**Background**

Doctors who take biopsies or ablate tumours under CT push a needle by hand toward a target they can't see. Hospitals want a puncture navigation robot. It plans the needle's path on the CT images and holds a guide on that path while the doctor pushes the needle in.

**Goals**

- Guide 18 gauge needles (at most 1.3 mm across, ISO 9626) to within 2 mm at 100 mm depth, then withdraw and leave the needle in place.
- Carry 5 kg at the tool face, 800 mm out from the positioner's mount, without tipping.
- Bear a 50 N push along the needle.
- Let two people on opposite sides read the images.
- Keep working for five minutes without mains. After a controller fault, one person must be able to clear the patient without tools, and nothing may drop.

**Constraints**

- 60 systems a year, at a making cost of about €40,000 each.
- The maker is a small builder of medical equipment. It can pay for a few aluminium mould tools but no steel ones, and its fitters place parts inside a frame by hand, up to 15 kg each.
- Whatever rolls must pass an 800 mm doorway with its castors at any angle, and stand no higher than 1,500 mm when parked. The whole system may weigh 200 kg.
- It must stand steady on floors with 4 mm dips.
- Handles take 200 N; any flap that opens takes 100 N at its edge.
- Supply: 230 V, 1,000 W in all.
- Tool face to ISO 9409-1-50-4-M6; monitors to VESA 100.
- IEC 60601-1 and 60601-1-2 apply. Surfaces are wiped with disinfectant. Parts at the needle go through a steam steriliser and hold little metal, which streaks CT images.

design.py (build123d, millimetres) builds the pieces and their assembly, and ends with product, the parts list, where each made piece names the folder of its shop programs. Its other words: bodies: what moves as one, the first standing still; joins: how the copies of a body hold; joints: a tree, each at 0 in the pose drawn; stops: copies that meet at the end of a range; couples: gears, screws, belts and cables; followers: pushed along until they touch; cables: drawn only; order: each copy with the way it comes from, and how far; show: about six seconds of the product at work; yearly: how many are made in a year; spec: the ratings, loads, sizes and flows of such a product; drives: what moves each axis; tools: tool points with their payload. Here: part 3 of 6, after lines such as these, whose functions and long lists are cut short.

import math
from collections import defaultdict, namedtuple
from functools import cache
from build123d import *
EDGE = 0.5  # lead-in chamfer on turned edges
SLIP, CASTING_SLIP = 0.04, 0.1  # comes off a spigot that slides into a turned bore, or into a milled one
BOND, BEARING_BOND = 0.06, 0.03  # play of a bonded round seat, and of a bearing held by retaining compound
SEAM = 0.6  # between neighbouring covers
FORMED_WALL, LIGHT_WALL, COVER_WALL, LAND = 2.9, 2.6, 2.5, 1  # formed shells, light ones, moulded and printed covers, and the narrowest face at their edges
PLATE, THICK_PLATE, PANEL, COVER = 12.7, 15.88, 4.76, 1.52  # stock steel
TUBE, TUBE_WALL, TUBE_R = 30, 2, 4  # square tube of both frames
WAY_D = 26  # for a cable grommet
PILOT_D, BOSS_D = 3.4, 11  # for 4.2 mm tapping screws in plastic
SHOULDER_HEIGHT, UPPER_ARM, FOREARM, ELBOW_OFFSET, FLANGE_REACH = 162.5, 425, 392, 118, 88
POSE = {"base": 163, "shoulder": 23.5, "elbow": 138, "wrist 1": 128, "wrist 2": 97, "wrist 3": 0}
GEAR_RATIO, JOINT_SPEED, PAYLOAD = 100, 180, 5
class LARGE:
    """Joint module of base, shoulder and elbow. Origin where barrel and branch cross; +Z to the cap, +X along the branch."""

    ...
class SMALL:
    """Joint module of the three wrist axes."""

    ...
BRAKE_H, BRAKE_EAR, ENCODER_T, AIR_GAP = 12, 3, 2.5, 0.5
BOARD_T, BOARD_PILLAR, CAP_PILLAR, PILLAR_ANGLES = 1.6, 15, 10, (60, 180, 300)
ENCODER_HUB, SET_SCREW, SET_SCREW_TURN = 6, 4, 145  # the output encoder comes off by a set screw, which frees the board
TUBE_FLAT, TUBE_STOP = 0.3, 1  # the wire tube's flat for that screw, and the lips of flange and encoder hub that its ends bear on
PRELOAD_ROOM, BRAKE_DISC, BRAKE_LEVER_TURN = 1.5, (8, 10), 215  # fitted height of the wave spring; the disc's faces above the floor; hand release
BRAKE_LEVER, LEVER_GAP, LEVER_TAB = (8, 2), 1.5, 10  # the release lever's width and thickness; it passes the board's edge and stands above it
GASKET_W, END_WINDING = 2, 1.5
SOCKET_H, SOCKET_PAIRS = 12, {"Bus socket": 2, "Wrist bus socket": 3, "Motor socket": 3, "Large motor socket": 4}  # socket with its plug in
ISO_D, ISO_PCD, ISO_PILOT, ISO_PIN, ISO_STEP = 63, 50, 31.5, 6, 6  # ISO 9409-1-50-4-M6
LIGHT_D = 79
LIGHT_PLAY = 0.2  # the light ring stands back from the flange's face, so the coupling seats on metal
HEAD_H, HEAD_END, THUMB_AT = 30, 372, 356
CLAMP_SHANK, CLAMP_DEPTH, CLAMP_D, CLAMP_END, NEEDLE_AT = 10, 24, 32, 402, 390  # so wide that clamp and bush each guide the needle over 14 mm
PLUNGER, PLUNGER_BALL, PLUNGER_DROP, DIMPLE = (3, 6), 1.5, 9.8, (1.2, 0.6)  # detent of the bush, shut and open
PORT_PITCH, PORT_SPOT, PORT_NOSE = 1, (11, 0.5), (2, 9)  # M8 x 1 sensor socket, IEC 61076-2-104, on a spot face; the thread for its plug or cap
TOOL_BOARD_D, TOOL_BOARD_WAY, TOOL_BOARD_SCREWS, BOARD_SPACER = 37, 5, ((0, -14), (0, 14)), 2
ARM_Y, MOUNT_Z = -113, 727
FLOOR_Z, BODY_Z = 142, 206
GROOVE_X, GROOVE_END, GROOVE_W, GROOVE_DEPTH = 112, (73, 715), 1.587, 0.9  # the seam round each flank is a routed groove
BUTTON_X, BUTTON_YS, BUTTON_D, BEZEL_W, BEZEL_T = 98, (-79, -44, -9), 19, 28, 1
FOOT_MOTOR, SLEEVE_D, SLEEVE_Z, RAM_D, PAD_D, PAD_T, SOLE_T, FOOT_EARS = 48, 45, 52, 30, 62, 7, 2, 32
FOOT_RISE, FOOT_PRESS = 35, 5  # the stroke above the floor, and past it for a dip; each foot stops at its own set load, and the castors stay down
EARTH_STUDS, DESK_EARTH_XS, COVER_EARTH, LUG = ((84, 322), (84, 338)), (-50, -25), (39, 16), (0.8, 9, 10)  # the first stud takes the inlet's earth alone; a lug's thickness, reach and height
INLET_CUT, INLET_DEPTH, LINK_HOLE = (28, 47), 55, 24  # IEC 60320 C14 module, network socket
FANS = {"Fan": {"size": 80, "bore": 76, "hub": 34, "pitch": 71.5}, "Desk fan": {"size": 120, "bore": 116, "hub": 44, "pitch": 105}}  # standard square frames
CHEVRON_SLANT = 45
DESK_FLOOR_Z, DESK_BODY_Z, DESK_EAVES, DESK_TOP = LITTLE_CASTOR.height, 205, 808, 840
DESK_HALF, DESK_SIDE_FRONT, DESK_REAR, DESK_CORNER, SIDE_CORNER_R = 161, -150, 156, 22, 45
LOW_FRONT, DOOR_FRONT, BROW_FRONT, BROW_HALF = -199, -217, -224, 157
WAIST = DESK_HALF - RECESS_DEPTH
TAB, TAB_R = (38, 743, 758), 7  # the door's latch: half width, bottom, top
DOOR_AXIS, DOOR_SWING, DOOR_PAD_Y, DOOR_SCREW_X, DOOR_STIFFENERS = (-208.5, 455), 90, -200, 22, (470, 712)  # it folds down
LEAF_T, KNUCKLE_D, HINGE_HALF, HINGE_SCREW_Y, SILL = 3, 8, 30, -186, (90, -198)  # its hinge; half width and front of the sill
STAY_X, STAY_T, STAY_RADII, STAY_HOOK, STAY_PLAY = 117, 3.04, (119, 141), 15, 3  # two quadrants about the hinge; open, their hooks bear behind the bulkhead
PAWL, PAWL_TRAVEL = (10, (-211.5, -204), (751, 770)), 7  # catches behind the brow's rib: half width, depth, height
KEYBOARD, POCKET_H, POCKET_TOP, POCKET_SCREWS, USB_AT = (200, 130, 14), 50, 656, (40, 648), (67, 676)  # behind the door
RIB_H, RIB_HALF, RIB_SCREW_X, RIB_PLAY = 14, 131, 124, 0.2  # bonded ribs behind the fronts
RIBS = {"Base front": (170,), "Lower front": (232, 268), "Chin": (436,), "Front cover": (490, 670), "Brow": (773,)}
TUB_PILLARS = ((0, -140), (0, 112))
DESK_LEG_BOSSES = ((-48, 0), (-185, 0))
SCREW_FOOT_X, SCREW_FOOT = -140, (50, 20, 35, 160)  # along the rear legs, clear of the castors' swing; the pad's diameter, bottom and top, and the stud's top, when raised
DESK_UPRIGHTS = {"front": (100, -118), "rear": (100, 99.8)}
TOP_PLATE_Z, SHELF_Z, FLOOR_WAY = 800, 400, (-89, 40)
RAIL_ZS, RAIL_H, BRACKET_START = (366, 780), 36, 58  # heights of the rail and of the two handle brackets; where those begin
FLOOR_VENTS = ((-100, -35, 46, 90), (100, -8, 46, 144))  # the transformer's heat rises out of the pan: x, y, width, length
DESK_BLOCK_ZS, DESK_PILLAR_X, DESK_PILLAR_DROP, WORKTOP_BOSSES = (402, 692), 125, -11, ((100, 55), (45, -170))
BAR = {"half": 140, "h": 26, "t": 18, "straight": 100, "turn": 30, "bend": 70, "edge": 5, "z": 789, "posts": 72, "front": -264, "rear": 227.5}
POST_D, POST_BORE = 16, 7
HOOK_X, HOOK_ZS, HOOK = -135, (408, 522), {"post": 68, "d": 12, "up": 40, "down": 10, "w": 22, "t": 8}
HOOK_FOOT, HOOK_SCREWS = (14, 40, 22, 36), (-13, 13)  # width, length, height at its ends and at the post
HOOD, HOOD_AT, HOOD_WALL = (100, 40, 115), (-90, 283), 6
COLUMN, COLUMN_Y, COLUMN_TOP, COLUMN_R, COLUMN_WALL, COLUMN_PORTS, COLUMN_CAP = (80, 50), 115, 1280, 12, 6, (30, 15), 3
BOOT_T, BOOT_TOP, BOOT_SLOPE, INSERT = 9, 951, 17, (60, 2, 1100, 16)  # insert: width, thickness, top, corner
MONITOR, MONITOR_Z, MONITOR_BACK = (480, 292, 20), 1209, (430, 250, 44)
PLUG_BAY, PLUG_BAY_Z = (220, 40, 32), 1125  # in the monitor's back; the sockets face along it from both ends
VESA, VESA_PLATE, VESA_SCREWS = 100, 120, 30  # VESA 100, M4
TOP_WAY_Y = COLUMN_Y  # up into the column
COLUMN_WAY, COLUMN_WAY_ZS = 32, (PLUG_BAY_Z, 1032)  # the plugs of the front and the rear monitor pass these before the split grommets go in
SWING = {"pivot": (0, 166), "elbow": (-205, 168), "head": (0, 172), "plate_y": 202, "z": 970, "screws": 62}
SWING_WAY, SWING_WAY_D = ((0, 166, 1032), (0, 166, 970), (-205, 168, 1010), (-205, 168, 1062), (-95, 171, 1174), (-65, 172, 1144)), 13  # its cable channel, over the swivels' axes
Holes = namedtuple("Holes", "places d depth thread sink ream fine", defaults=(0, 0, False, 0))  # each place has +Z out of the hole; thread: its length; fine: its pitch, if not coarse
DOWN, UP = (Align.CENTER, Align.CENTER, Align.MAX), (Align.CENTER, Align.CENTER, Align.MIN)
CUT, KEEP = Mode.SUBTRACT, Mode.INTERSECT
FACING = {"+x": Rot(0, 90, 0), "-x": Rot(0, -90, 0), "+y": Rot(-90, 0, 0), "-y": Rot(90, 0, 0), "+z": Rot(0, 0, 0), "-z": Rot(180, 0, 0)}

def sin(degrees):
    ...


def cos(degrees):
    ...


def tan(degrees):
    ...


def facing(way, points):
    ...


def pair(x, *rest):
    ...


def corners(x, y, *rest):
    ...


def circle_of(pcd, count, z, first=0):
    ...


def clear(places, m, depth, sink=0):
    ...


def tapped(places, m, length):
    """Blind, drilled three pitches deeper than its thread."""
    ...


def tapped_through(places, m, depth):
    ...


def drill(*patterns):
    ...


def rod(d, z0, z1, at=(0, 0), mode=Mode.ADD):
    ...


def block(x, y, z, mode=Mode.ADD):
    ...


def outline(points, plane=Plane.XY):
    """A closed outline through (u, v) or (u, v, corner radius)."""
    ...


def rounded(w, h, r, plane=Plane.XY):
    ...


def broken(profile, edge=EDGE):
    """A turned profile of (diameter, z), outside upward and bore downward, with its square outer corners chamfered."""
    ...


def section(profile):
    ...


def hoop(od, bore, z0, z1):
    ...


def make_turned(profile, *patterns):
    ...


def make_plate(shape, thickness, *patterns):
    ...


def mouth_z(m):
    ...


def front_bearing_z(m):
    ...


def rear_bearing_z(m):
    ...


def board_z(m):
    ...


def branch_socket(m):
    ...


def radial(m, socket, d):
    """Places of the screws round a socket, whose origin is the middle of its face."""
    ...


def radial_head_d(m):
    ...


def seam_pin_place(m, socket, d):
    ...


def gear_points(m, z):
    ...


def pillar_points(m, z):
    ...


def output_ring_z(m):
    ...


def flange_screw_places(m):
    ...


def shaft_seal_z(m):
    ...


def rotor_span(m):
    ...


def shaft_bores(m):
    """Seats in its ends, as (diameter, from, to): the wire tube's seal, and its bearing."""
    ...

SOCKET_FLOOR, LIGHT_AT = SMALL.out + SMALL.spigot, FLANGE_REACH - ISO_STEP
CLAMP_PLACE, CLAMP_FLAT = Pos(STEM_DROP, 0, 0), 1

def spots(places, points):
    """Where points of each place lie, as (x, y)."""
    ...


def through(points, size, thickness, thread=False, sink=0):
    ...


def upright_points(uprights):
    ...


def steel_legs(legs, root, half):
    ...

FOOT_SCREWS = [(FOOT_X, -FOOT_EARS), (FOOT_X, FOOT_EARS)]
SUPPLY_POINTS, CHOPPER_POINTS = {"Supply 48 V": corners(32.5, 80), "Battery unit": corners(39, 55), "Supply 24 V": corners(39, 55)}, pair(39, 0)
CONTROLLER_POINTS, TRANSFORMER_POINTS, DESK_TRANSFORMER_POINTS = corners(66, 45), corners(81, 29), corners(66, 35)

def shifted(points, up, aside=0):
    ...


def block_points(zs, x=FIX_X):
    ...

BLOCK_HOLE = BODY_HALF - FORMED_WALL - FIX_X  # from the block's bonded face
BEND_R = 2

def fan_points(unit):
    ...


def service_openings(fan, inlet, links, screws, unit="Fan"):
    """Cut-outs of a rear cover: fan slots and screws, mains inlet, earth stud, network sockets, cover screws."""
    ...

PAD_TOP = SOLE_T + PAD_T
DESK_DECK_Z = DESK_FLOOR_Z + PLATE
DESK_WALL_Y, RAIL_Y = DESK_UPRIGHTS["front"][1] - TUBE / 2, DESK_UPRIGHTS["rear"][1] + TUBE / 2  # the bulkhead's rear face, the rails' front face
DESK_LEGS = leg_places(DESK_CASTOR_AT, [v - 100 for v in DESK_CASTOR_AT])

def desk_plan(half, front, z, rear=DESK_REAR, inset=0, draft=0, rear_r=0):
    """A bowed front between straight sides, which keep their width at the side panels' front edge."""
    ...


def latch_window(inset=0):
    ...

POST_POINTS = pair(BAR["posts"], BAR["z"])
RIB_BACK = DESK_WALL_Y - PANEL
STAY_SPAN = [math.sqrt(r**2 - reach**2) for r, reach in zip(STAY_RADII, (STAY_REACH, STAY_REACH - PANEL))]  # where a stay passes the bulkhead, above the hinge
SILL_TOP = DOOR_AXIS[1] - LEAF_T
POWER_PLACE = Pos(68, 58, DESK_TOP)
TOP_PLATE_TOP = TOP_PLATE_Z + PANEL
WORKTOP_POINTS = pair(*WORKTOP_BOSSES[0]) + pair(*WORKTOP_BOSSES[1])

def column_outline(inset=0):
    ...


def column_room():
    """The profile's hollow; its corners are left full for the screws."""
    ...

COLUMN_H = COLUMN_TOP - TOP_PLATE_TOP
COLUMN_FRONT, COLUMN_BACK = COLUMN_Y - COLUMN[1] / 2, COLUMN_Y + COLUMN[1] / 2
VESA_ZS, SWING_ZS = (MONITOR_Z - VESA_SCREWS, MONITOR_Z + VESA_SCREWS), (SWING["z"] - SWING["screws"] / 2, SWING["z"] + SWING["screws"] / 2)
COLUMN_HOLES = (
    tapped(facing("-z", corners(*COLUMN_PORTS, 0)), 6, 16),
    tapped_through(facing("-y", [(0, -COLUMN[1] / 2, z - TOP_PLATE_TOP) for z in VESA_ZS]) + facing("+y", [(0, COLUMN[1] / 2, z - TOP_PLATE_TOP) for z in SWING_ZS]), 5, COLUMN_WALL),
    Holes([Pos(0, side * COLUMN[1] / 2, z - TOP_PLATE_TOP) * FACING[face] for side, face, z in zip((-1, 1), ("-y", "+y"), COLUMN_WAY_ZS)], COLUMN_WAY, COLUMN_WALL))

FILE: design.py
def make_column():
    with BuildPart() as column:
        extrude(outline(column_outline()), COLUMN_H)
        extrude(outline(column_room()), COLUMN_H, mode=CUT)
        drill(*COLUMN_HOLES)
    return column.part


def insert_outline(grown=0):
    w, _, top, r = INSERT
    return outline([(-w / 2 - grown, BOOT_TOP - grown, r + grown), (w / 2 + grown, BOOT_TOP - grown, r + grown), (w / 2 + grown, top), (-w / 2 - grown, top)])


def make_column_insert():
    return make_plate(insert_outline(), INSERT[1])


def make_column_boot():
    """Thickens the column's foot in front; its back is y = 0."""
    half = COLUMN[0] / 2 - 2
    with BuildPart() as boot:
        extrude(outline([(-half, -2), (-half, 0), (half, 0), (half, -2), (half - 5, -BOOT_T, 4), (5 - half, -BOOT_T, 4)], Plane.XY.offset(TOP_PLATE_TOP + 10)), BOOT_TOP - SEAM - TOP_PLATE_TOP - 10)
        extrude(outline([(-BOOT_T - 1, BOOT_TOP - BOOT_SLOPE - 2), (-1.5, BOOT_TOP), (-BOOT_T - 1, BOOT_TOP)], Plane.YZ), half, both=True, mode=CUT)
    return boot.part


def bar_outline():
    """Its back, where the posts bear, is y = 0."""
    half, straight, t, turn, bend = (BAR[k] for k in ("half", "straight", "t", "turn", "bend"))
    sweep_ = (half - straight) * tan(turn)
    right = [(straight, 0, bend), (half, sweep_, 7), (half + t * sin(turn), sweep_ - t * cos(turn), 7), (straight + t * tan(turn / 2), -t, bend + t)]
    return right + [(-x, y, r) for x, y, r in right[::-1]]


BAR_HOLES = tapped(facing("+y", pair(BAR["posts"], 0, 0)), 6, 11)


def make_handle_bar():
    with BuildPart() as bar:
        extrude(outline(bar_outline()), BAR["h"] / 2, both=True)
        fillet(bar.faces().filter_by(Plane.XY).edges(), BAR["edge"])
        drill(BAR_HOLES)
    return bar.part


POST_LENGTHS = {"Front post": RIB_BACK - BAR["front"], "Rear post": BAR["rear"] - RAIL_Y - PANEL}


def make_post(name):
    return make_turned(hoop(POST_D, POST_BORE, 0, POST_LENGTHS[name]))


def make_cable_hook():
    """Its foot is z = 0; the horn points along +Y."""
    h, (width, length, low, high) = HOOK, HOOK_FOOT
    with BuildPart() as hook:
        rod(h["d"], 0, h["post"])
        extrude(outline([*pair(length / 2, 0), (length / 2, low), *pair(h["d"] / 2 + 1, high)[::-1], (-length / 2, low)], Plane.YZ), width / 2, both=True)
        extrude(outline([(-h["w"] / 2, -h["down"], 10), (h["w"] / 2, -h["down"], 10), (h["w"] / 2, h["up"], 10), (-h["w"] / 2, h["up"], 10)], Plane.XY.offset(h["post"])), h["t"])
        chamfer(hook.faces().sort_by(Axis.Z)[-1].edges(), 2)
        drill(Holes(facing("-z", [(0, y, 0) for y in HOOK_SCREWS]), PILOT_D, 19))
    return hook.part


HOOD_SCREWS = pair(HOOD[0] / 2 - 8, 30)


def make_inlet_hood():
    """A roof and two cheeks that guard the mains plug, which goes straight in between them. It stands on z = 0, +Y is up."""
    w, depth, h = HOOD
    with BuildPart() as room:
        block((HOOD_WALL - w / 2, w / 2 - HOOD_WALL), (-h, h / 2 - HOOD_WALL), (-1, depth + 1))
        for x, y in HOOD_SCREWS:
            block((x - math.copysign(BOSS_D / 2, x), math.copysign(w, x)), (y - BOSS_D / 2, y + BOSS_D / 2), (-1, 24), CUT)
    with BuildPart() as hood_:
        extrude(outline([(-h / 2, 0), (h / 2, 0), (h / 2, depth, 3), (16 - h / 2, depth), (-h / 2, depth - 24)], Plane.YZ), w / 2, both=True)
        add(room.part, mode=CUT)
        drill(Holes(facing("-z", [(*p, 0) for p in HOOD_SCREWS]), PILOT_D, 20))
    return hood_.part


# ---------------------------------------------------------------- planning cart: frame


def desk_floor_outline():
    with BuildSketch() as plate:
        add([desk_plan(DESK_HALF, LOW_FRONT, 0, rear_r=4), *steel_legs(DESK_LEGS, -300, 42)])
        with Locations(*upright_points(DESK_UPRIGHTS)):
            Circle(9, mode=CUT)
        with Locations(FLOOR_WAY):
            Circle(WAY_D / 2, mode=CUT)
        for x, y, w, h in FLOOR_VENTS:
            with Locations((x, y)):
                RectangleRounded(w, h, 10, mode=CUT)
    return plate.sketch


BACKUP_Y = -26
BACKUP_POINTS = corners(58, 74)
DESK_FLOOR_HOLES = (through(spots(DESK_LEGS, [(0, 0)]) + spots(DESK_LEGS[2:], [(SCREW_FOOT_X, 0)]), 12, PLATE, True), through(list(TUB_PILLARS) + DESK_TRANSFORMER_POINTS, 4, PLATE, True),
                    through(spots(DESK_LEGS, DESK_LEG_BOSSES) + shifted(BACKUP_POINTS, BACKUP_Y), 4, PLATE))


def make_desk_floor_plate():
    return make_plate(desk_floor_outline(), PLATE, *DESK_FLOOR_HOLES)


SKIRT_H = DESK_BODY_Z - 0.5 - DESK_DECK_Z


def make_skirt():
    """Half of the dark band along the sides and rear of the base; turned over, it is the other half."""
    x, y, front = DESK_HALF, DESK_REAR, DESK_SIDE_FRONT
    with BuildPart() as skirt:
        extrude(outline([(x, front), (x, y, BEND_R + COVER), (SEAM / 2, y), (SEAM / 2, y - COVER), (x - COVER, y - COVER, BEND_R), (x - COVER, front)]), SKIRT_H)
    return skirt.part


TOP_WAYS = [(0, TOP_WAY_Y), tuple(POWER_PLACE.position)[:2]]


def top_plate_outline():
    with BuildSketch() as plate:
        add(outline([(-135, -182, 10), (135, -182, 10), (135, 148, 10), (-135, 148, 10)]))
        with Locations((0, -30)):
            RectangleRounded(130, 130, 12, mode=CUT)
        for at, size in zip(TOP_WAYS, (COLUMN_WAY, WAY_D)):
            with Locations(at):
                Circle(size / 2, mode=CUT)
    return plate.sketch


COLUMN_POINTS = shifted(corners(*COLUMN_PORTS), COLUMN_Y)

TOP_PLATE_HOLES = through(COLUMN_POINTS, 6, PANEL), through(WORKTOP_POINTS, 4, PANEL)


def make_top_plate():
    return make_plate(top_plate_outline(), PANEL, *TOP_PLATE_HOLES)


def shelf_outline():
    x, (front, rear) = DESK_UPRIGHTS["front"][0] - TUBE / 2, (DESK_WALL_Y + 6, RAIL_Y)
    return outline([(-x, front), (x, front), (x, rear), (-x, rear)])


COMPUTER_POINTS = corners(35, 90)
SHELF_HOLES = through(COMPUTER_POINTS, 4, PANEL)


def make_shelf():
    return make_plate(shelf_outline(), PANEL, SHELF_HOLES)


DESK_FIX_X = {"front": WAIST - LIGHT_WALL - BLOCK_HOLE, "rear": DESK_HALF - LIGHT_WALL - BLOCK_HOLE}
SWITCH_Z, SWITCH_POINTS = 730, pair(60, 730)


def desk_bulkhead_outline():
    half = WAIST - 7
    with BuildSketch() as plate:
        add(outline([(-half, DESK_DECK_Z + 16, 4), (half, DESK_DECK_Z + 16, 4), (half, TOP_PLATE_Z - 1, 4), (-half, TOP_PLATE_Z - 1, 4)]))
        for z, height in ((275, 210), (545, 150)):
            with Locations((0, z)):
                RectangleRounded(130, height, 15, mode=CUT)
        with Locations(*pair(half, DOOR_AXIS[1] + sum(STAY_SPAN) / 2)):  # notches for the door's stays
            RectangleRounded(2 * (half - STAY_X) + STAY_PLAY, STAY_SPAN[1] - STAY_SPAN[0] + 2 * STAY_PLAY, 2, mode=CUT)
        with Locations(pair(*USB_AT)[0]):  # seen from behind
            Circle(LINK_HOLE / 2, mode=CUT)
    return plate.sketch


DESK_BULKHEAD_HOLES = (through(block_points(DESK_BLOCK_ZS, DESK_FIX_X["front"]) + SWITCH_POINTS + pair(*POCKET_SCREWS), 4, PANEL, True), through(POST_POINTS, 6, PANEL),
                       through(block_points([z for zs in RIBS.values() for z in zs], RIB_SCREW_X), 4, PANEL))


def make_desk_bulkhead():
    return make_plate(desk_bulkhead_outline(), PANEL, *DESK_BULKHEAD_HOLES)


HINGE_POINTS = pair(DOOR_SCREW_X, HINGE_SCREW_Y)
SILL_HOLES = through(HINGE_POINTS, 4, PANEL)


def sill_outline():
    half, front = SILL
    return outline([(-half, front, 6), (half, front, 6), (half, RIB_BACK), (-half, RIB_BACK)])


def make_door_sill():
    return make_plate(sill_outline(), PANEL, SILL_HOLES)


RAIL_HALF, RAIL_POINTS = DESK_HALF - 7, [(DESK_FIX_X["rear"], -4), (DESK_PILLAR_X, DESK_PILLAR_DROP)]
RAIL_HOLES = through([p for at in RAIL_POINTS for p in pair(*at)] + [(-x, 0) for x in DESK_EARTH_XS], 4, PANEL, True)  # seen from behind
BRACKET_HOLES = through(RAIL_POINTS, 4, PANEL, True), through([(BAR["posts"], BAR["z"] - RAIL_ZS[1])], 6, PANEL)


def rail_outline():
    return rounded(2 * RAIL_HALF, RAIL_H, 4)


def make_rail():
    return make_plate(rail_outline(), PANEL, RAIL_HOLES)


def bracket_outline():
    return Pos((BRACKET_START + RAIL_HALF) / 2, 0) * rounded(RAIL_HALF - BRACKET_START, RAIL_H, 4)


def make_handle_bracket():
    """One on each rear upright, for handle, side panel and cover; between them the monitors' plugs pass up into the column."""
    return make_plate(bracket_outline(), PANEL, *BRACKET_HOLES)


DESK_COVER_PILLARS = [p for z in RAIL_ZS for p in pair(DESK_PILLAR_X, z + DESK_PILLAR_DROP)]
FITTING_POINTS = [(HOOK_X, z + y) for z in HOOK_ZS for y in HOOK_SCREWS] + shifted(HOOD_SCREWS, *HOOD_AT[::-1])
DESK_FAN_AT, DESK_INLET_AT = (0, 690), (HOOD_AT[0] + 24, HOOD_AT[1] - 5)
DESK_LINKS = ((10, 313), (55, 313))  # to the arm cart


def desk_cover_outline():
    half = DESK_HALF - LIGHT_WALL - SEAM
    screws = DESK_COVER_PILLARS + FITTING_POINTS
    with BuildSketch() as plate:
        add(outline([(-half, DESK_BODY_Z, 3), (half, DESK_BODY_Z, 3), (half, BAR["z"] + 18, 3), (-half, BAR["z"] + 18, 3)]))
        add(service_openings(DESK_FAN_AT, DESK_INLET_AT, DESK_LINKS, screws, "Desk fan"), mode=CUT)
        for x, z in POST_POINTS:
            with Locations((x, z + 15)):
                SlotCenterToCenter(30, POST_D + 1, rotation=90, mode=CUT)
    return plate.sketch


def make_desk_cover():
    return make_plate(desk_cover_outline(), COVER)


VESA_POINTS = corners(VESA / 2, VESA / 2)
VESA_HOLES = through(VESA_POINTS, 4, PANEL), through([(0, -VESA_SCREWS), (0, VESA_SCREWS)], 5, PANEL, sink=2.24 * 5 + 0.2)


def vesa_outline():
    return rounded(VESA_PLATE, VESA_PLATE, 8)


def make_monitor_plate():
    return make_plate(vesa_outline(), PANEL, *VESA_HOLES)


def make_column_cap():
    return make_plate(outline(column_outline()), COLUMN_CAP)


# ---------------------------------------------------------------- bought parts, to their catalogue sizes

CAP_HEADS = {3: (5.5, 2.5), 4: (7, 3), 5: (8.5, 4), 6: (10, 5), 8: (13, 6), 10: (16, 8)}  # ISO 4762: head, key
BUTTON_HEADS = {3: (5.7, 1.65, 2), 4: (7.6, 2.2, 2.5)}  # ISO 7380: head, height, key
SUNK_KEYS = {3: 2, 4: 2.5, 5: 3, 6: 4}  # ISO 10642


def hexagon(af, z0, z1, mode=Mode.ADD):
    extrude(outline([p[:2] for p in circle_of(af / cos(30), 6, 0)], Plane.XY.offset(min(z0, z1))), abs(z1 - z0), mode=mode)


def make_screw(standard, d, length):
    if standard == "ISO4762":
        (head, key), top = CAP_HEADS[d], d
        crown = [(d, 0), (head, 0), (head, top)]
    elif standard == "ISO7380":
        head, top, key = BUTTON_HEADS[d]
        crown = [(d, 0), (head, 0), (head, 0.3), (0.8 * head, 0.7 * top), (0.55 * head, top)]
    elif standard == "ISO10642":
        top, key = 0, SUNK_KEYS[d]
        crown = [(d, -0.62 * d), (2.24 * d, 0)]
    else:
        top, key = 3.5, 2.5
        crown = [(d, 0), (8, 0), (8, 2), (5.2, top)]
    tip = [(0.8, -length), (d, 3.4 - length)] if standard == "TAPPING" else [(d, -length)]
    with BuildPart() as screw:
        revolve(section([(0, -length), *tip, *crown, (0, top)]))
        hexagon(key, top - 0.4 * d, top, CUT)
    return screw.part


PILLAR_SIZES = {3: (5, 6), 4: (7, 8)}  # across flats, length of the stud


def make_pillar(m, length, stud):
    """Male and female hexagon spacer; it stands on z = 0."""
    with BuildPart() as pillar:
        hexagon(PILLAR_SIZES[m][0], 0, length)
        rod(m, -stud, 0)
        rod(m, length - PILLAR_SIZES[m][1] - 1, length, mode=CUT)
    return pillar.part


def make_dowel(d, length):
    return make_turned([(0, 0), (d, 0), (d, length), (0, length)])


def make_pull_dowel(d, length):
    """Its origin is the end with the draw thread."""
    return make_turned([(0, -length), (d - 1, -length), (d, 1 - length), (d, 0), (2.5, 0), (2.5, -5), (0, -5)])


def bearing_ring(outer, d, race, bore, width):
    """One ring of a ball bearing. The row of balls is drawn as a rib on the outer ring, which runs in the inner ring's groove."""
    play, ball = 0.1 * outer, width / 4
    track = [(race + play, 0), (race + play, width / 2 - ball), ((race + bore) / 2 + play, width / 2), (race + play, width / 2 + ball), (race + play, width)]
    return make_turned([(d, 0), (d, width), *track[::-1]] if outer else [*track, (bore, width), (bore, 0)])


def make_inner_ring(m):
    return bearing_ring(False, m.bearing_d, m.race_d, m.journal_d, m.bearing_w)


def make_outer_ring(m):
    return bearing_ring(True, m.bearing_d, m.race_d, m.journal_d, m.bearing_w)


def make_tube_bearing_ring(m, outer):
    d, width = m.tube_bearing
    return bearing_ring(outer, d, (d + m.tube_d) / 2, m.tube_d, width)


def make_wave_spring(m):
    """Drawn as the room that its waves take when fitted."""
    return make_turned(hoop(m.bearing_d - 0.4, m.bearing_d - 5, 0, PRELOAD_ROOM))


def make_lip_seal(bore, d, width):
    """Its lip leans toward the grease, at z = 0."""
    return make_turned([(d - 1.4, 0), (d, 0), (d, width), (bore + 1, width), (bore, 1), (bore, 0.4), (bore + 1, 0.4), (bore + 2, width - 1), (d - 1.4, width - 1)])


def make_stator(m):
    """Twelve teeth, with the end windings on both faces."""
    low, high = m.stator_z
    with BuildPart() as stator:
        revolve(section(hoop(m.stator_d - BOND, m.stator_bore, low + 3, high)))
        with Locations((0, 0, low)), PolarLocations(m.stator_bore / 2, 12):
            Box(5, 1.5, high - low, align=UP, mode=CUT)
        for z0, z1 in ((low, low + 3), (high, high + END_WINDING)):
            revolve(section(hoop(m.stator_d - 11, m.stator_bore + 6, z0, z1)))
    return stator.part


def make_rotor(m):
    """Fourteen magnets on a steel sleeve."""
    low, high = rotor_span(m)
    with BuildPart() as rotor:
        revolve(section(hoop(m.stator_bore - 1, m.shaft_d + BOND, low, high)))
        with Locations((0, 0, low)), PolarLocations(m.stator_bore / 2, 14):
            Box(5, 1, high - low, align=UP, mode=CUT)
    return rotor.part


def roller_way(m, gap=0):
    """The square track of the crossed rollers."""
    z, size = (m.ring_z + m.hat_z) / 2, m.m + gap
    return [(m.spline_d + 2 * gap, z - size + gap), (m.spline_d - 2 * size, z), (m.spline_d + 2 * gap, z + size - gap)]


def make_circular_spline(m):
    """With the output bearing's inner ring; its teeth are left undrawn."""
    low, middle, high = roller_way(m)
    teeth_end = m.wave_z[1] + 1
    profile = [(m.spline_bore, mouth_z(m)), (m.spline_d, mouth_z(m)), low, middle, high, (m.spline_d, m.hat_z - 0.3), (m.spline_bore + 2, m.hat_z - 0.3), (m.spline_bore + 2, teeth_end), (m.spline_bore, teeth_end)]
    return make_turned(profile, tapped_through(facing("-z", circle_of(m.out_pcd, m.out_screws, mouth_z(m))), m.m, 2.5 * m.m))


def make_output_bearing(m):
    """Outer ring and crossed rollers."""
    track = [(d + 0.1, z) for d, z in roller_way(m)]
    return make_turned([(m.spline_d + 0.1, m.ring_z), (m.gear_d - SLIP, m.ring_z), (m.gear_d - SLIP, m.hat_z), (m.spline_d + 0.1, m.hat_z), *track[::-1]],
                       clear(facing("-z", gear_points(m, m.ring_z)), m.m, m.hat_z - m.ring_z))


def make_flexspline(m):
    cup, rim, skin = m.spline_bore - 0.1, m.spline_d + 2, m.plate_z - 0.6
    return make_turned([(cup - 1.2, mouth_z(m) + 2), (cup, mouth_z(m) + 2), (cup, skin - 0.6), (rim, skin - 0.6), (rim, m.hat_z), (m.gear_d - SLIP, m.hat_z), (m.gear_d - SLIP, m.plate_z), (rim, m.plate_z), (rim, skin), (cup - 1.2, skin)],
                       clear(facing("-z", gear_points(m, m.hat_z)), m.m, m.plate_z - m.hat_z))


def make_wave_generator(m):
    """Its cam with the flexible bearing, drawn round."""
    (low, high), d, bore = m.wave_z, m.spline_bore - 1.4, m.journal_d - 1
    return make_turned([(bore, low), (d, low), (d, high - 2), (0.75 * d, high - 2), (0.75 * d, high - 4), (bore + 8, high - 4), (bore + 8, high), (bore, high)])


def make_brake(m):
    """Coil, springs and armature round the disc, on three ears. For service, with the cap off, a finger on the lever's tab lifts the armature; the lever is drawn fixed."""
    low, bore, room = m.floor, m.journal_d + 6, m.brake_d - 5
    under, above = low + BRAKE_DISC[0] - 0.1, low + BRAKE_DISC[1] + 0.1
    (width, t), root, tab, foot, top = BRAKE_LEVER, m.brake_d / 2 - 2, m.board_d / 2 + LEVER_GAP, low + BRAKE_DISC[0], board_z(m) + BOARD_T + LEVER_TAB
    with BuildPart() as brake:
        revolve(section([(bore, low), (m.brake_d, low), (m.brake_d, low + BRAKE_H), (bore, low + BRAKE_H), (bore, above), (room, above), (room, under), (bore, under)]))
        with Locations((0, 0, low)), PolarLocations((m.brake_d / 2 + m.pillar_r + 3) / 2, 3, PILLAR_ANGLES[0]):
            Box(m.pillar_r + 5 - m.brake_d / 2, 8, BRAKE_EAR, align=UP)
        lever = [(root, foot), (tab + t, foot), (tab + t, top), (tab, top), (tab, foot + t), (root, foot + t)]
        extrude(outline(lever, Plane.XZ.rotated((0, 0, BRAKE_LEVER_TURN))), width / 2, both=True)
        drill(clear(facing("+z", pillar_points(m, low + BRAKE_EAR)), 3, BRAKE_EAR))
    return brake.part


def make_brake_disc(m):
    low, bore, hub, d = m.floor, m.journal_d - 1, m.journal_d + 5, m.brake_d - 6
    under, above = (low + z for z in BRAKE_DISC)
    return make_turned([(bore, low + 1), (hub, low + 1), (hub, under), (d, under), (d, above), (hub, above), (hub, low + BRAKE_H + AIR_GAP), (bore, low + BRAKE_H + AIR_GAP)])


def make_motor_encoder_ring(m):
    return make_turned(hoop(m.encoder_d, m.journal_d - 1, 0, ENCODER_T))


def set_screw_place(m):
    return Pos(m.tube_d / 2 + SET_SCREW, 0, ENCODER_T + (ENCODER_HUB - TUBE_STOP) / 2) * FACING["+x"]


def make_output_encoder_ring(m):
    """Its hub's lip lies on the tube's end: that sets the air gap, and keeps the wires off the tube's edge."""
    bore, hub, top = m.tube_d, m.tube_d + 2 * SET_SCREW, ENCODER_T + ENCODER_HUB
    lip = [(m.tube_bore + 1, top), (m.tube_bore, top - EDGE), (m.tube_bore, top - TUBE_STOP), (bore, top - TUBE_STOP)]
    return make_turned([*hoop(m.encoder_d, bore, 0, ENCODER_T)[:3], (hub, ENCODER_T), (hub, top), *lip], tapped_through([set_screw_place(m)], 3, SET_SCREW + 0.5))


def make_set_screw():
    with BuildPart() as screw:
        revolve(section([(0, -SET_SCREW), (2.3, -SET_SCREW), (3, 0.35 - SET_SCREW), (3, 0), (0, 0)]))
        hexagon(1.5, -1.5, 0, CUT)
    return screw.part


def make_board_spacer():
    return make_turned(hoop(6, 3.2, 0, BOARD_SPACER))


def make_encoder_head():
    with BuildPart() as head:
        Box(6, 9, ENCODER_T, align=UP)
    return head.part


def make_socket(pairs):
    """Keyed two-row socket of 3 mm pitch with its plug in, and the plug's latch."""
    with BuildPart() as socket:
        Box(3 * pairs + 3.6, 7.4, SOCKET_H, align=UP)
        block((-1.7, 1.7), (3.7, 4.9), (5, SOCKET_H - 1))
    return socket.part


def make_light_ring():
    return make_turned(broken(hoop(LIGHT_D, ISO_D + 0.2, LIGHT_AT, FLANGE_REACH - LIGHT_PLAY), 1))


def make_tool_port():
    with BuildPart() as port:
        revolve(section([(0, -12), (8, -12), (8, 0), (10, 0), (10, PORT_NOSE[0]), (8, PORT_NOSE[0]), (8, PORT_NOSE[1]), (5.5, PORT_NOSE[1]), (5.5, 4), (0, 4)]))
    return port.part


def make_port_cap():
    low, high = PORT_NOSE
    return make_turned(broken([(8, low + 1), (10.5, low + 1), (10.5, high + 1.5), (0, high + 1.5), (0, high), (8, high)], 0.3))


def make_guide_button():
    return make_turned([(0, -16), (12 - BOND, -16), (12 - BOND, 0), (18, 0), (18, 4), (15, 6), (0, 6.5)])


THUMB_LENGTH = HEAD_H / 2 - CLAMP_SHANK / 2 + CLAMP_FLAT


def make_thumb_screw():
    """Its origin is its tip."""
    return make_turned(broken([(0, 0), (4, 0), (4, 13), (6, 13), (6, 18), (10, 19), (10, 30), (0, 30)]))


def make_plunger():
    """Its nose is z = 0; the spring lies behind the ball."""
    d, length = PLUNGER
    with BuildPart() as plunger:
        rod(d, 0, length)
        rod(PLUNGER_BALL + 0.05, 0, length / 2, mode=CUT)
        hexagon(1.5, length - 1.5, length, CUT)
    return plunger.part


def make_plunger_ball():
    with BuildPart() as ball:
        Sphere(PLUNGER_BALL / 2)
    return ball.part


def make_castor_stem(c):
    with BuildPart() as stem:
        rod(12, c.height, c.height + 12)
        hexagon(27, c.height - 5, c.height)
        revolve(section([(0, c.height - 34), (20, c.height - 34), (20, c.height - 29), (14, c.height - 29), (14, c.height - 5), (0, c.height - 5)]))
    return stem.part


def make_castor_body(c):
    r, top, half = c.wheel_d / 2, c.height - 5.1, c.gap / 2 - 1
    nose = [(0, 0.3 * r), (12, 0.32 * r), (2 * half - 4, 0.55 * r), (c.neck_d - 2, top - 22), (c.neck_d, top), (0, top)]
    with BuildPart() as body:
        revolve(section(nose))
        for z in c.chevrons:
            with BuildPart(mode=CUT):
                with Locations(Pos(0, 0, z) * Rot(CHEVRON_SLANT, 0, 0)):
                    Box(c.wheel_d, c.wheel_d, GROOVE_W, align=(Align.CENTER, Align.MAX, Align.CENTER))
                revolve(section([(max(d - 2 * GROOVE_DEPTH, 0), h) for d, h in nose]), mode=CUT)
        hood_ = [(0, 0.3 * r), (c.trail + 0.45 * r, 0.45 * r, 12), (c.trail + 0.7 * r, 1.55 * r, 16), (c.trail + 0.1 * r, top - 6, 30), (0, top)]
        extrude(outline(hood_, Plane.YZ), half, both=True)
        for side in (-1, 1):
            with Locations(Pos(side * half, c.trail, r) * FACING["+x" if side > 0 else "-x"]):
                Cylinder(r + 1.5, 30, align=UP, mode=CUT)
        with Locations(Pos(0, c.trail, r) * FACING["+x"]):
            Cylinder(5.03, c.gap, mode=CUT)
        revolve(section([(0, top - 29), (20.1, top - 29), (20.1, top - 23.8), (14.1, top - 23.8), (14.1, top), (0, top)]), mode=CUT)
    return body.part


def make_castor_pedal(c):
    r, half = c.wheel_d / 2, c.gap / 2 - 2
    with BuildPart() as pedal:
        for z, reach, t in ((1.5 * r, r + 16, 8), (0.85 * r, r - 2, 5)):
            extrude(outline([(-half, c.trail + 0.3 * r), (half, c.trail + 0.3 * r), (half, c.trail + reach, 8), (-half, c.trail + reach, 8)], Plane.XY.offset(z)), t)
        block((4 - half, half - 4), (c.trail + 0.3 * r, c.trail + 0.8 * r), (0.85 * r, 1.5 * r))
        add(make_castor_body(c), mode=CUT)
    return pedal.part


TYRE_DEPTH = 11


def make_castor_wheels(c):
    """Two dished hubs on their axle, along z."""
    d, a, b = c.wheel_d - 2 * TYRE_DEPTH, c.gap / 2, c.gap / 2 + c.tread
    half = [(10, a - 0.9), (20, a - 0.9), (20, a), (d, a), (d, b), (d - 7, b), (d - 10, b - 1.5), (d / 2, b + 1), (0, b + 1.5)]
    return make_turned([(u, -z) for u, z in half[::-1]] + half)


def make_castor_tyre(c):
    r, half = c.wheel_d / 2, c.tread / 2
    with BuildPart() as tyre:
        revolve(outline([(r - TYRE_DEPTH, -half), (r, -half, 6), (r, half, 6), (r - TYRE_DEPTH, half)], Plane.XZ))
    return tyre.part


def make_screw_foot():
    """Turned down by its knurled pad where the floor dips, but drawn raised and fixed."""
    d, low, high, top = SCREW_FOOT
    return make_turned([(0, low), (d, low), (d, high), (12, high), (12, top), (0, top)])


RAM_TOP, ACTUATOR_TOP, ACTUATOR_EAR = 108, 180, 5


def make_foot_actuator():
    """Its gearbox stands up through the floor plate, on whose underside its ears bear; sleeve and motor hang below."""
    with BuildPart() as case:
        with BuildSketch(Plane.XY.offset(FLOOR_Z)):
            with Locations((-FOOT_MOTOR / 2, 0)):
                SlotCenterToCenter(FOOT_MOTOR, SLEEVE_D)
        extrude(amount=ACTUATOR_TOP - FLOOR_Z)
        extrude(rounded(16, 2 * FOOT_EARS + 14, 6, Plane.XY.offset(FLOOR_Z)), -ACTUATOR_EAR)
        rod(SLEEVE_D, SLEEVE_Z, FLOOR_Z)
        rod(35, SLEEVE_Z + 8, FLOOR_Z, (-FOOT_MOTOR, 0))
        with BuildSketch(Plane.XY.offset(SLEEVE_Z + 8)), Locations((-FOOT_MOTOR, 0)):  # a 5 mm key winds the foot up without power
            RegularPolygon(2.5, 6, major_radius=False)
        extrude(amount=8, mode=CUT)
        rod(RAM_D + 0.1, SLEEVE_Z, RAM_TOP + FOOT_RISE, mode=CUT)
        drill(clear(facing("+z", [(0, y, FLOOR_Z) for _, y in FOOT_SCREWS]), 6, ACTUATOR_EAR))
    return case.part


def make_foot_ram():
    return make_turned([(6, PAD_TOP), (RAM_D, PAD_TOP), (RAM_D, RAM_TOP), (0, RAM_TOP), (0, PAD_TOP + 14), (6, PAD_TOP + 14)])


FOOT_T = 2  # of the mounting feet of bought units
SUPPLY_SIZES = {"Supply 48 V": (105, 218, 63), "Battery unit": (86, 134, 72), "Supply 24 V": (86, 130, 43)}
CHOPPER, CONTROLLER, SWITCH_BOX, COMPUTER, BACKUP = (66, 41, 35), (116, 120, 45), (104, 60, 28), (100, 230, 290), (140, 170, 165)
RELEASE_BATTERY = (56, 56, 38)  # eight CR123A cells


def make_case(size, threads=(), feet=()):
    """A boxed unit on z = 0, with cooling grooves; it has tapped holes in its bottom, or feet."""
    w, h, depth = size
    with BuildPart() as case:
        extrude(rounded(w, h, 2), depth)
        with Locations((0, 0, depth)), GridLocations(10, 0, int(w // 10) - 2, 1):
            Box(4, 0.6 * h, 2, align=DOWN, mode=CUT)
        if feet:
            extrude(rounded(2 * feet[-1][0] + 12, 2 * feet[-1][1] + 14, 3), FOOT_T)
            drill(clear(facing("+z", [(*p, FOOT_T) for p in feet]), 4, FOOT_T))
        if threads:
            drill(tapped_through(facing("-z", [(*p, 0) for p in threads]), 4, 8))
    return case.part


def make_supply(unit):
    return make_case(SUPPLY_SIZES[unit], SUPPLY_POINTS[unit])


TOROID, DESK_TOROID = (160, 60), (132, 50)


def make_transformer(d, h, feet):
    with BuildPart() as transformer:
        extrude(rounded(2 * feet[-1][0] + 14, 2 * feet[-1][1] + 14, 6), FOOT_T)
        revolve(outline([(0, FOOT_T), (d / 2, FOOT_T, 10), (d / 2, h, 14), (22, h, 3), (22, h - 5), (0, h - 5)], Plane.XZ))
        drill(clear(facing("+z", [(*p, FOOT_T) for p in feet]), 4, FOOT_T))
    return transformer.part


FAN_T = 25


def make_fan(unit):
    size, bore, hub = (FANS[unit][k] for k in ("size", "bore", "hub"))
    with BuildPart() as fan:
        extrude(rounded(size, size, 4), FAN_T)
        revolve(section(hoop(bore, hub, 0, FAN_T)), mode=CUT)
        with Locations((0, 0, FAN_T / 2)), PolarLocations((bore + hub) // 4, 7), Locations(Rot(40, 0, 0)):
            Box((bore - hub) / 2 + 4, 20, 1.2)
        drill(tapped_through(facing("-z", [(*p, 0) for p in fan_points(unit)]), 4, 10))
    return fan.part


def make_inlet():
    """Snaps into the sheet, whose outer face is z = 0."""
    w, h = INLET_CUT[0] / 2 - 0.05, INLET_CUT[1] / 2 - 0.05
    with BuildPart() as inlet:
        block((-w, w), (-h, h), (-INLET_DEPTH, 0))
        block((-w - 2, w + 2), (-h - 2, h + 2), (0, 2.5))
        block((-w - 0.6, w + 0.6), (-6, 6), (-COVER - 4, -COVER))
        extrude(outline([(8, -20), (8, 4), (-3, 4), (-8, -1), (-8, -15), (-3, -20)], Plane.XY.offset(-14)), 17, mode=CUT)
        block((-9, 9), (9, 19), (2.5, 5))
    return inlet.part


def make_earth_lug():
    t, reach, height = LUG
    with BuildPart() as lug:
        with BuildSketch(), Locations((-reach / 2, 0)):
            SlotCenterToCenter(reach, 8)
        extrude(amount=t)
        rod(4.5, 0, height, (-reach, 0))
        rod(4.3, 0, t, mode=CUT)
    return lug.part


def make_earth_nut():
    with BuildPart() as nut:
        hexagon(7, 0, 3.2)
        rod(4, 0, 3.2, mode=CUT)
    return nut.part


def make_grommet(hole, bore, wall):
    lip = hole + 2
    return make_turned([(bore, -2), (lip, -2), (lip, 0), (hole, 0), (hole, wall), (lip, wall), (lip, wall + 2), (bore, wall + 2)])


def make_panel_part(d, head, depth):
    return make_turned([(0, -depth), (d - 3, -depth), (d - 3, -12), (d, -12), (d, 0), *head])


def make_push_button():
    return make_panel_part(BUTTON_D, [(22, 0), (22, 1.2), (19, 2), (17, 2), (16, 3), (0, 3.5)], 24)


def make_stop_button():
    return make_panel_part(22, [(29, 0), (29, 6), (20, 6), (20, 14), (40, 15), (40, 20), (32, 24), (0, 26)], 30)


def make_network_socket():
    return make_panel_part(LINK_HOLE - 0.2, [(29, 0), (29, 2.5), (17, 2.5), (17, -9), (0, -9)], 26)


def make_usb_socket():
    with BuildPart() as socket:
        add(make_panel_part(LINK_HOLE - 0.2, [(29, 0), (29, 2.5), (0, 2.5)], 26))
        with Locations((0, -4.5, 2.5), (0, 4.5, 2.5)):
            Box(12.5, 5.1, 9, align=DOWN, mode=CUT)  # USB type A
    return socket.part


def make_keyboard():
    w, h, t = KEYBOARD
    with BuildPart() as keyboard:
        extrude(rounded(w, h, 6), t - 1)
        with Locations((0, h / 2 - 42, t - 1)), GridLocations(15, 15, 12, 5):
            Box(13, 13, 1, align=UP)
        block((-35, 35), (5 - h / 2, 45 - h / 2), (t - 1.5, t), CUT)
    return keyboard.part


def knuckle(d, x0, x1, mode=Mode.ADD):
    with Locations(Pos(min(x0, x1), *DOOR_AXIS) * FACING["+x"]):
        Cylinder(d / 2, abs(x1 - x0), align=UP, mode=mode)


def make_hinge_base():
    y, z = DOOR_AXIS
    with BuildPart() as base:
        block((-HINGE_HALF, HINGE_HALF), (y + 6, HINGE_SCREW_Y + 8), (SILL_TOP, z + LEAF_T))
        for side in (-1, 1):
            knuckle(KNUCKLE_D, side * (HINGE_HALF / 2 + 0.1), side * HINGE_HALF)
            block((side * (HINGE_HALF / 2 + 0.1), side * HINGE_HALF), (y, y + 6), (SILL_TOP, z + LEAF_T))
        knuckle(KNUCKLE_D / 2, -HINGE_HALF, HINGE_HALF)
        drill(tapped_through(facing("-z", [(*p, SILL_TOP) for p in HINGE_POINTS]), 4, 2 * LEAF_T))
    return base.part


def door_screw_places(z):
    return facing("+y", pair(DOOR_SCREW_X, DOOR_PAD_Y + LEAF_T, z))


def make_hinge_leaf():
    (y, z), back, low = DOOR_AXIS, DOOR_PAD_Y + LEAF_T, DOOR_STIFFENERS[0] - RIB_H / 2
    with BuildPart() as leaf:
        block((-HINGE_HALF, HINGE_HALF), (DOOR_PAD_Y, back), (low - LEAF_T, low + RIB_H))
        extrude(outline([(y - 2, z), (y + 2, z), (y + 2, low - LEAF_T), (back, low - LEAF_T), (back, low), (y - 2, low)], Plane.YZ), HINGE_HALF / 2, both=True)
        knuckle(KNUCKLE_D, -HINGE_HALF / 2, HINGE_HALF / 2)
        knuckle(KNUCKLE_D / 2 + 0.05, -HINGE_HALF, HINGE_HALF, CUT)
        drill(clear(door_screw_places(DOOR_STIFFENERS[0]), 4, LEAF_T))
    return leaf.part


def make_door_latch():
    """Its paddle fills the door's window and is the door's pull; it draws the pawl down, but is drawn fixed."""
    half, depth, (low, high) = PAWL
    with BuildPart() as latch:
        extrude(outline(latch_window(0.4), Plane.XZ.offset(-DOOR_PAD_Y)), DOOR_PAD_Y - BROW_FRONT - 1)
        block((-HINGE_HALF, HINGE_HALF), (DOOR_PAD_Y, DOOR_PAD_Y + LEAF_T), (DOOR_STIFFENERS[1] - RIB_H / 2, TAB[2] - 1))
        block((-half - 0.1, half + 0.1), (depth[0] - 0.1, depth[1] + 0.1), (low - PAWL_TRAVEL, high), CUT)
        drill(clear(door_screw_places(DOOR_STIFFENERS[1]), 4, LEAF_T))
    return latch.part


def make_latch_pawl():
    half, (front, rear), (low, high) = PAWL
    with BuildPart() as pawl:
        extrude(outline([(front, low), (rear, low), (rear, high - PAWL_TRAVEL), (front + 0.5, high), (front, high)], Plane.YZ), half, both=True)
    return pawl.part


def make_panel_nut(d):
    with BuildPart() as nut:
        hexagon(d + 3.5, -3, 0)
        rod(d, -3, 0, mode=CUT)
    return nut.part


def make_monitor():
    """Its VESA face is z = 0, and it looks along +Z."""
    (w, h, t), (bw, bh, bt) = MONITOR, MONITOR_BACK
    with BuildPart() as monitor:
        loft([rounded(bw - 50, bh - 50, 4), rounded(bw, bh, 4, Plane.XY.offset(bt))], ruled=True)
        extrude(rounded(w, h, 4, Plane.XY.offset(bt)), t)
        block((8 - w / 2, w / 2 - 8), (10 - h / 2, h / 2 - 8), (bt + t - 2, bt + t), CUT)
        with Locations((0, PLUG_BAY_Z - MONITOR_Z, 0)):
            Box(*PLUG_BAY, align=UP, mode=CUT)
        drill(tapped_through(facing("-z", [(*p, 0) for p in VESA_POINTS]), 4, 10))
    return monitor.part


def make_screen():
    (w, h, t), bt = MONITOR, MONITOR_BACK[2]
    with BuildPart() as screen:
        block((8 - w / 2, w / 2 - 8), (10 - h / 2, h / 2 - 8), (bt + t - 2, bt + t - 1))
    return screen.part


def swing_plane(start, end):
    """Upright, from one swivel of the monitor arm toward the next."""
    way = Vector(*SWING[end]) - Vector(*SWING[start])
    return Plane((*SWING[start], 0), way, way.cross(Vector(0, 0, 1))), way.length


def swing_channel():
    with BuildPart() as channel:
        with BuildLine() as path:
            FilletPolyline(*SWING_WAY, radius=15)
        with BuildSketch(Plane(SWING_WAY[0], z_dir=Vector(SWING_WAY[1]) - Vector(SWING_WAY[0]))):
            Circle(SWING_WAY_D / 2)
        sweep(path=path.wire())
    return channel.part


def make_swing_bracket():
    z = SWING["z"]
    with BuildPart() as bracket:
        block((-18, 18), (COLUMN_BACK, COLUMN_BACK + 5), (z - 40, z + 40))
        for side in (-1, 1):
            rod(36, z + side * 14.1, z + side * 22, SWING["pivot"])
            block((-18, 18), (COLUMN_BACK, SWING["pivot"][1]), (z + side * 14.1, z + side * 22))
            rod(26, z + side * 10, z + side * 20, SWING["pivot"])
        add(swing_channel(), mode=CUT)
        drill(clear(facing("+y", [(0, COLUMN_BACK + 5, h) for h in SWING_ZS]), 5, 5))
    return bracket.part


def make_swing_arm():
    z, (plane, length) = SWING["z"], swing_plane("pivot", "elbow")
    with BuildPart() as arm:
        rod(36, z - 14, z + 14, SWING["pivot"])
        extrude(outline([(0, z - 14), (30, z - 14), (length, z + 26), (length, z + 60), (length - 28, z + 60), (length - 28, z + 48, 8), (30, z + 14), (0, z + 14)], plane), 14, both=True)
        rod(50, z + 28, z + 66, SWING["elbow"])
        rod(20, z + 66, z + 90, SWING["elbow"])
        rod(26, z + 90, z + 95, SWING["elbow"])
        for side in (-1, 1):
            rod(26.1, z + side * 9.9, z + side * 14, SWING["pivot"], CUT)
        extrude(outline([(length + 16, z + 27), (length + 26, z + 27), (length + 26, z + 56), (length + 16, z + 56)], plane), 10, both=True, mode=CUT)  # the cable clip's notch
        add(swing_channel(), mode=CUT)
    return arm.part

def make_lift_arm():
    z, (plane, length) = SWING["z"] + 66.1, swing_plane("elbow", "head")
    with BuildPart() as arm:
        rod(50, z, z + 46, SWING["elbow"])
        extrude(outline([(15, z + 8), (62, z + 28, 15), (length - 62, MONITOR_Z - 20, 20), (length, MONITOR_Z - 20), (length, MONITOR_Z + 16), (length - 84, MONITOR_Z + 16, 30), (18, z + 62, 15), (0, z + 46)], plane), 16, both=True)
        with Locations(plane.location * Pos(42, z + 50, 0)):
            Cylinder(10, 37)
            with Locations((0, 0, -18.5), (0, 0, 18.5)):
                Cylinder(7.5, 4, mode=CUT)
        with Locations(plane.location * Pos(36, z + 84, 0) * Rot(0, 0, 51)):
            Box(28, 6, 10, mode=CUT)  # over the spring's adjusting screw
        with Locations(plane.location * Pos(46, z + 18, 0) * Rot(0, 0, 23)):
            Box(30, 14, 22)  # cable clip
        rod(36, MONITOR_Z - 20, MONITOR_Z + 16, SWING["head"])
        rod(12.1, MONITOR_Z - 20, MONITOR_Z + 16, SWING["head"], CUT)
        rod(20.1, z, z + 24, SWING["elbow"], CUT)
        rod(26.1, z + 23.8, z + 29, SWING["elbow"], CUT)
        add(swing_channel(), mode=CUT)
    return arm.part


def make_swing_head():
    y = SWING["plate_y"]
    with BuildPart() as head:
        extrude(rounded(VESA_PLATE, VESA_PLATE, 8, Plane((0, y, MONITOR_Z), (1, 0, 0), (0, -1, 0))), 4)
        for z0, z1 in ((MONITOR_Z - 28, MONITOR_Z - 20.1), (MONITOR_Z + 16.1, MONITOR_Z + 24)):
            rod(30, z0, z1, SWING["head"])
            block((-15, 15), (SWING["head"][1], y - 1), (z0, z1))
        rod(12, MONITOR_Z - 24, MONITOR_Z + 20, SWING["head"])
        drill(clear(facing("-y", [(x, y - 4, MONITOR_Z + z) for x, z in VESA_POINTS]), 4, 4))
    return head.part


# ---------------------------------------------------------------- where each copy stands, what holds it, and the order of assembly

PLACES, BODIES = defaultdict(list), defaultdict(list, frame=[])
JOINS, JOINTS, STOPS, DRIVES, COUPLES, FOLLOWERS, CABLES = [], [], [], [], [], [], []
SCREW_NAMES = {"ISO4762": "Cap screw", "ISO7380": "Button screw", "ISO10642": "Countersunk screw", "TAPPING": "Tapping screw"}
X, Y, Z = Vector(1, 0, 0), Vector(0, 1, 0), Vector(0, 0, 1)
HERE = Pos()


def point(frame, *p):
    return [round(v, 3) for v in (frame * Pos(*p)).position]


def way(frame, direction):
    return [round(v, 6) for v in (frame * Pos(direction)).position - frame.position]


def put(piece, place=HERE, body="frame", joined=None):
    """Adds a copy; joined: (the copy that it is fixed to, how)."""
    PLACES[piece].append(place)
    name = f"{piece}-{len(PLACES[piece])}"
    BODIES[body].append(name)
    if joined:
        JOINS.append([name, *joined])
    return name


def come(names, frame, side, travel):
    return {"put": [names] if isinstance(names, str) else list(names), "from": way(frame, side), "travel": travel}


def group(name, steps, frame, side, travel):
    return [{"group": name, "steps": steps}, come("@" + name, frame, side, travel)]


def guided(name, frame, *moves):
    return {"put": [name], "path": [way(frame, move) for move in moves]}


def fasten(piece, travel, places, frame=HERE, body="frame", then=lambda at: []):
    """One step for each way that these fasteners come by; then: the moves that lead on from a place into the open."""
    paths = defaultdict(list)
    for place in places:
        moves = [way(frame * place, travel * Z), *[way(frame, move) for move in then(place.position)]]
        paths[tuple(map(tuple, moves))].append(put(piece, frame * place, body))
    return [{"put": names, "path": [list(move) for move in path]} for path, names in paths.items()]


def screws(standard, d, length, places, frame=HERE, body="frame", travel=None, **more):
    return fasten(f"{SCREW_NAMES[standard]} {'' if standard == 'TAPPING' else 'M'}{d}x{length}", travel or length + 2, places, frame, body, **more)


def outward(at, distance=220):
    return math.copysign(distance, at.X) * X


def on(points, z, side="+z"):
    return facing(side, [(*p[:2], z) for p in points])


def wall(y, side, z=0, x=0):
    """On an upright face that looks along side * Y, with +Y up."""
    return Plane((x, y, z), (-side, 0, 0), (0, side, 0)).location


def hinge(name, parent, child, frame, **more):
    JOINTS.append({"name": name, "type": "hinge", "on": parent, "moves": child, "at": point(frame, 0, 0, 0), "axis": way(frame, Z), **more})


def panel_part(piece, nut, place, sheet, frame=HERE):
    """A button or socket from outside, its nut from behind."""
    return [come(put(piece, frame * place), frame * place, Z, 35), come(put(nut, frame * place * Pos(0, 0, -sheet)), frame * place, -Z, 30)]


# ---- The arm's frames: HOUSING of each joint, and OUTPUT, which has the same origin and turns with its flange
AXES = {  # module, cap, the link that carries the housing, the link at its flange, travel each way from straight
    "base": (LARGE, "Base cap", "shoulder link", "frame", 360), "shoulder": (LARGE, "Arm cap", "upper arm", "shoulder link", 360), "elbow": (LARGE, "Arm cap", "upper arm", "forearm", 160),
    "wrist 1": (SMALL, "Wrist cap", "forearm", "first wrist link", 360), "wrist 2": (SMALL, "Wrist cap", "first wrist link", "second wrist link", 360), "wrist 3": (SMALL, "Wrist cap", "second wrist link", "tool", 360)}
MOUNT = Pos(0, ARM_Y, MOUNT_Z)
HOUSING, OUTPUT = {}, {"base": MOUNT * Pos(0, 0, SHOULDER_HEIGHT)}
HOUSING["base"] = OUTPUT["base"] * Rot(0, 0, POSE["base"])
OUTPUT["shoulder"] = HOUSING["base"] * branch_socket(LARGE) * Pos(0, 0, LARGE.out)
HOUSING["shoulder"] = OUTPUT["shoulder"] * Rot(0, 0, -90 - POSE["shoulder"])
HOUSING["elbow"] = HOUSING["shoulder"] * Pos(UPPER_ARM, 0, 0) * Rot(0, 0, 180)
OUTPUT["elbow"] = HOUSING["elbow"] * Rot(0, 0, 180 - POSE["elbow"])
ELBOW = OUTPUT["elbow"] * Pos(0, 0, -ELBOW_OFFSET)
HOUSING["wrist 1"] = ELBOW * Pos(FOREARM, 0, 0) * Rot(0, 180, 0)
for this, following in (("wrist 1", "wrist 2"), ("wrist 2", "wrist 3"), ("wrist 3", None)):
    OUTPUT[this] = HOUSING[this] * Rot(0, 0, POSE[this])
    if following:
        HOUSING[following] = OUTPUT[this] * Pos(0, 0, -SMALL.out) * branch_socket(SMALL).inverse()
TOOL = OUTPUT["wrist 3"] * FACING["-z"]
SOCKET_TURN = {"branch": -90, "tube": 180, "motor": 0}  # their latches face outward


def joint_module(axis):
    """The steps that build one joint on the bench: gear and motor from the mouth, brake, encoders and board from the rear.
    Brake disc and wave generator are pressed on while an anvil backs the shaft's other end, so no force passes the balls.
    The rear bearing locates the shaft; the front one floats on its wave spring. Two lip seals keep the gear's grease from motor, brake and encoders.
    Every screw of the arm goes in with medium thread locker; "glue" on a bearing is retaining compound."""
    m, _, link, beyond, travel = AXES[axis]
    frame, out, rotor = HOUSING[axis], OUTPUT[axis], f"{axis} rotor"
    deck, length, brake = board_z(m), m.d + 20, "Base brake" if axis == "base" else f"{m.name} brake"
    flat = frame * Rot(0, 0, SET_SCREW_TURN)
    hub = flat * Pos(0, 0, output_ring_z(m))

    def part(piece, body=link, z=0, joined=None):
        return put(f"{m.name} {piece}", (out if body == beyond else frame) * Pos(0, 0, z), body, joined)

    def bearing(z, fixed=None):
        return [part("bearing outer ring", link, z, fixed), part("bearing inner ring", rotor, z, (shaft, "press"))]

    housing, adapter, shaft, flange, board = part("housing"), part("adapter plate"), part("rotor shaft", rotor), part("output flange", beyond), part("drive board", z=deck)
    stator, magnets, tube = part("stator", joined=(housing, "glue")), part("rotor", rotor, joined=(shaft, "glue")), put(f"{m.name} wire tube", flat, beyond, (flange, "press"))
    wave, flex, ring = part("wave generator", rotor, joined=(shaft, "press")), part("flexspline"), part("circular spline", beyond)
    heads = [put("Encoder head", frame * Pos(3 - m.encoder_d / 2, 0, z), link, (board, "solder")) for z in (deck - ENCODER_T, deck + BOARD_T)]
    sockets = [put(m.plugs[k], frame * Pos(*at, deck + BOARD_T) * Rot(0, 0, SOCKET_TURN[k]), link, (board, "solder")) for k, at in m.sockets.items()]
    steps = [
        {"put": [housing]}, come(stator, frame, -Z, length),
        *group(rotor, [{"put": [shaft]}, come(magnets, frame, -Z, length), come(bearing(front_bearing_z(m)), frame, -Z, length),
                       come(bearing(rear_bearing_z(m), (housing, "glue")), frame, Z, length)], frame, -Z, length),
        *group(f"{axis} adapter", [{"put": [adapter]}, come(part("shaft seal", z=shaft_seal_z(m), joined=(adapter, "press")), frame, -Z, 20),
                                   come(part("wave spring", z=front_bearing_z(m) - PRELOAD_ROOM), frame, Z, 20)], frame, -Z, length),
        come([put(brake, frame, link), put(f"{brake} disc", frame, rotor, (shaft, "press"))], frame, Z, 60),
        *fasten("Board pillar", 10, on(pillar_points(m, 0), m.floor + BRAKE_EAR), frame, link),
        come([flex, part("output bearing"), ring, wave], frame, -Z, length),
        *screws("ISO4762", m.m, m.gear_length, on(gear_points(m, 0), m.ring_z, "-z"), frame, link),
        come(part("tube seal", rotor, m.wave_z[0], (shaft, "press")), frame, -Z, 20),
        *group(f"{axis} output", [{"put": [flange]}, come(tube, frame, Z, 25)], frame, -Z, length),
        *screws("ISO4762", m.m, m.flange_length, flange_screw_places(m), out, beyond),
        come(part("glide ring", beyond, -m.out), frame, -Z, 20),
        come([part("tube bearing outer ring", rotor, shaft_bores(m)[1][1], (shaft, "glue")), part("tube bearing inner ring", beyond, shaft_bores(m)[1][1])], frame, Z, 40),
        come(part("motor encoder ring", rotor, m.floor + BRAKE_H + AIR_GAP, (shaft, "glue")), frame, Z, 50),
        *group(f"{axis} board", [{"put": [board]}, come(heads[0], frame, -Z, 10), come([heads[1], *sockets], frame, Z, 10)], frame, Z, 50),
        *fasten("Cap pillar", 10, on(pillar_points(m, 0), deck + BOARD_T), frame, link),
        come(put(f"{m.name} output encoder ring", hub, beyond), frame, Z, 40), *fasten("Set screw", 5, [set_screw_place(m) * Pos(0, 0, -TUBE_FLAT)], hub, beyond)]
    first = axis in ("base", "shoulder")  # these two carry their housing on the moving link
    bent = POSE[axis] if axis == "elbow" else 0
    hinge(axis, *((beyond, link) if first else (link, beyond)), frame, range=[bent - travel, bent + travel])  # within it, the controller keeps the arm off the cart
    hinge(rotor, link, rotor, frame)
    COUPLES.append({"follows": rotor, "drive": axis, "ratio": (-1 if first else 1) * (GEAR_RATIO + 1), "between": [wave, flex if first else ring], "unit": True})
    DRIVES.append({"joint": axis, "by": [stator, magnets], "rated": m.rated, "peak": m.peak, "speed": JOINT_SPEED, "brake": True})
    return steps


def seam(m, socket, body, owner):
    """The dowel and the radial screws of a socket, and the rubber band that is stretched over them, into the groove between the two links."""
    pin = seam_pin_place(m, socket, radial_head_d(m))
    return [come(put("Seam pin", pin, body, (owner, "press")), pin, Z, 12), *screws("ISO10642", m.m, m.radial_length, radial(m, socket, radial_head_d(m)), body=body),
            {"put": [put(f"{m.name} seal band", socket, body)], "in_place": "opened"}]  # it is slipped over the link first, then rolled into place
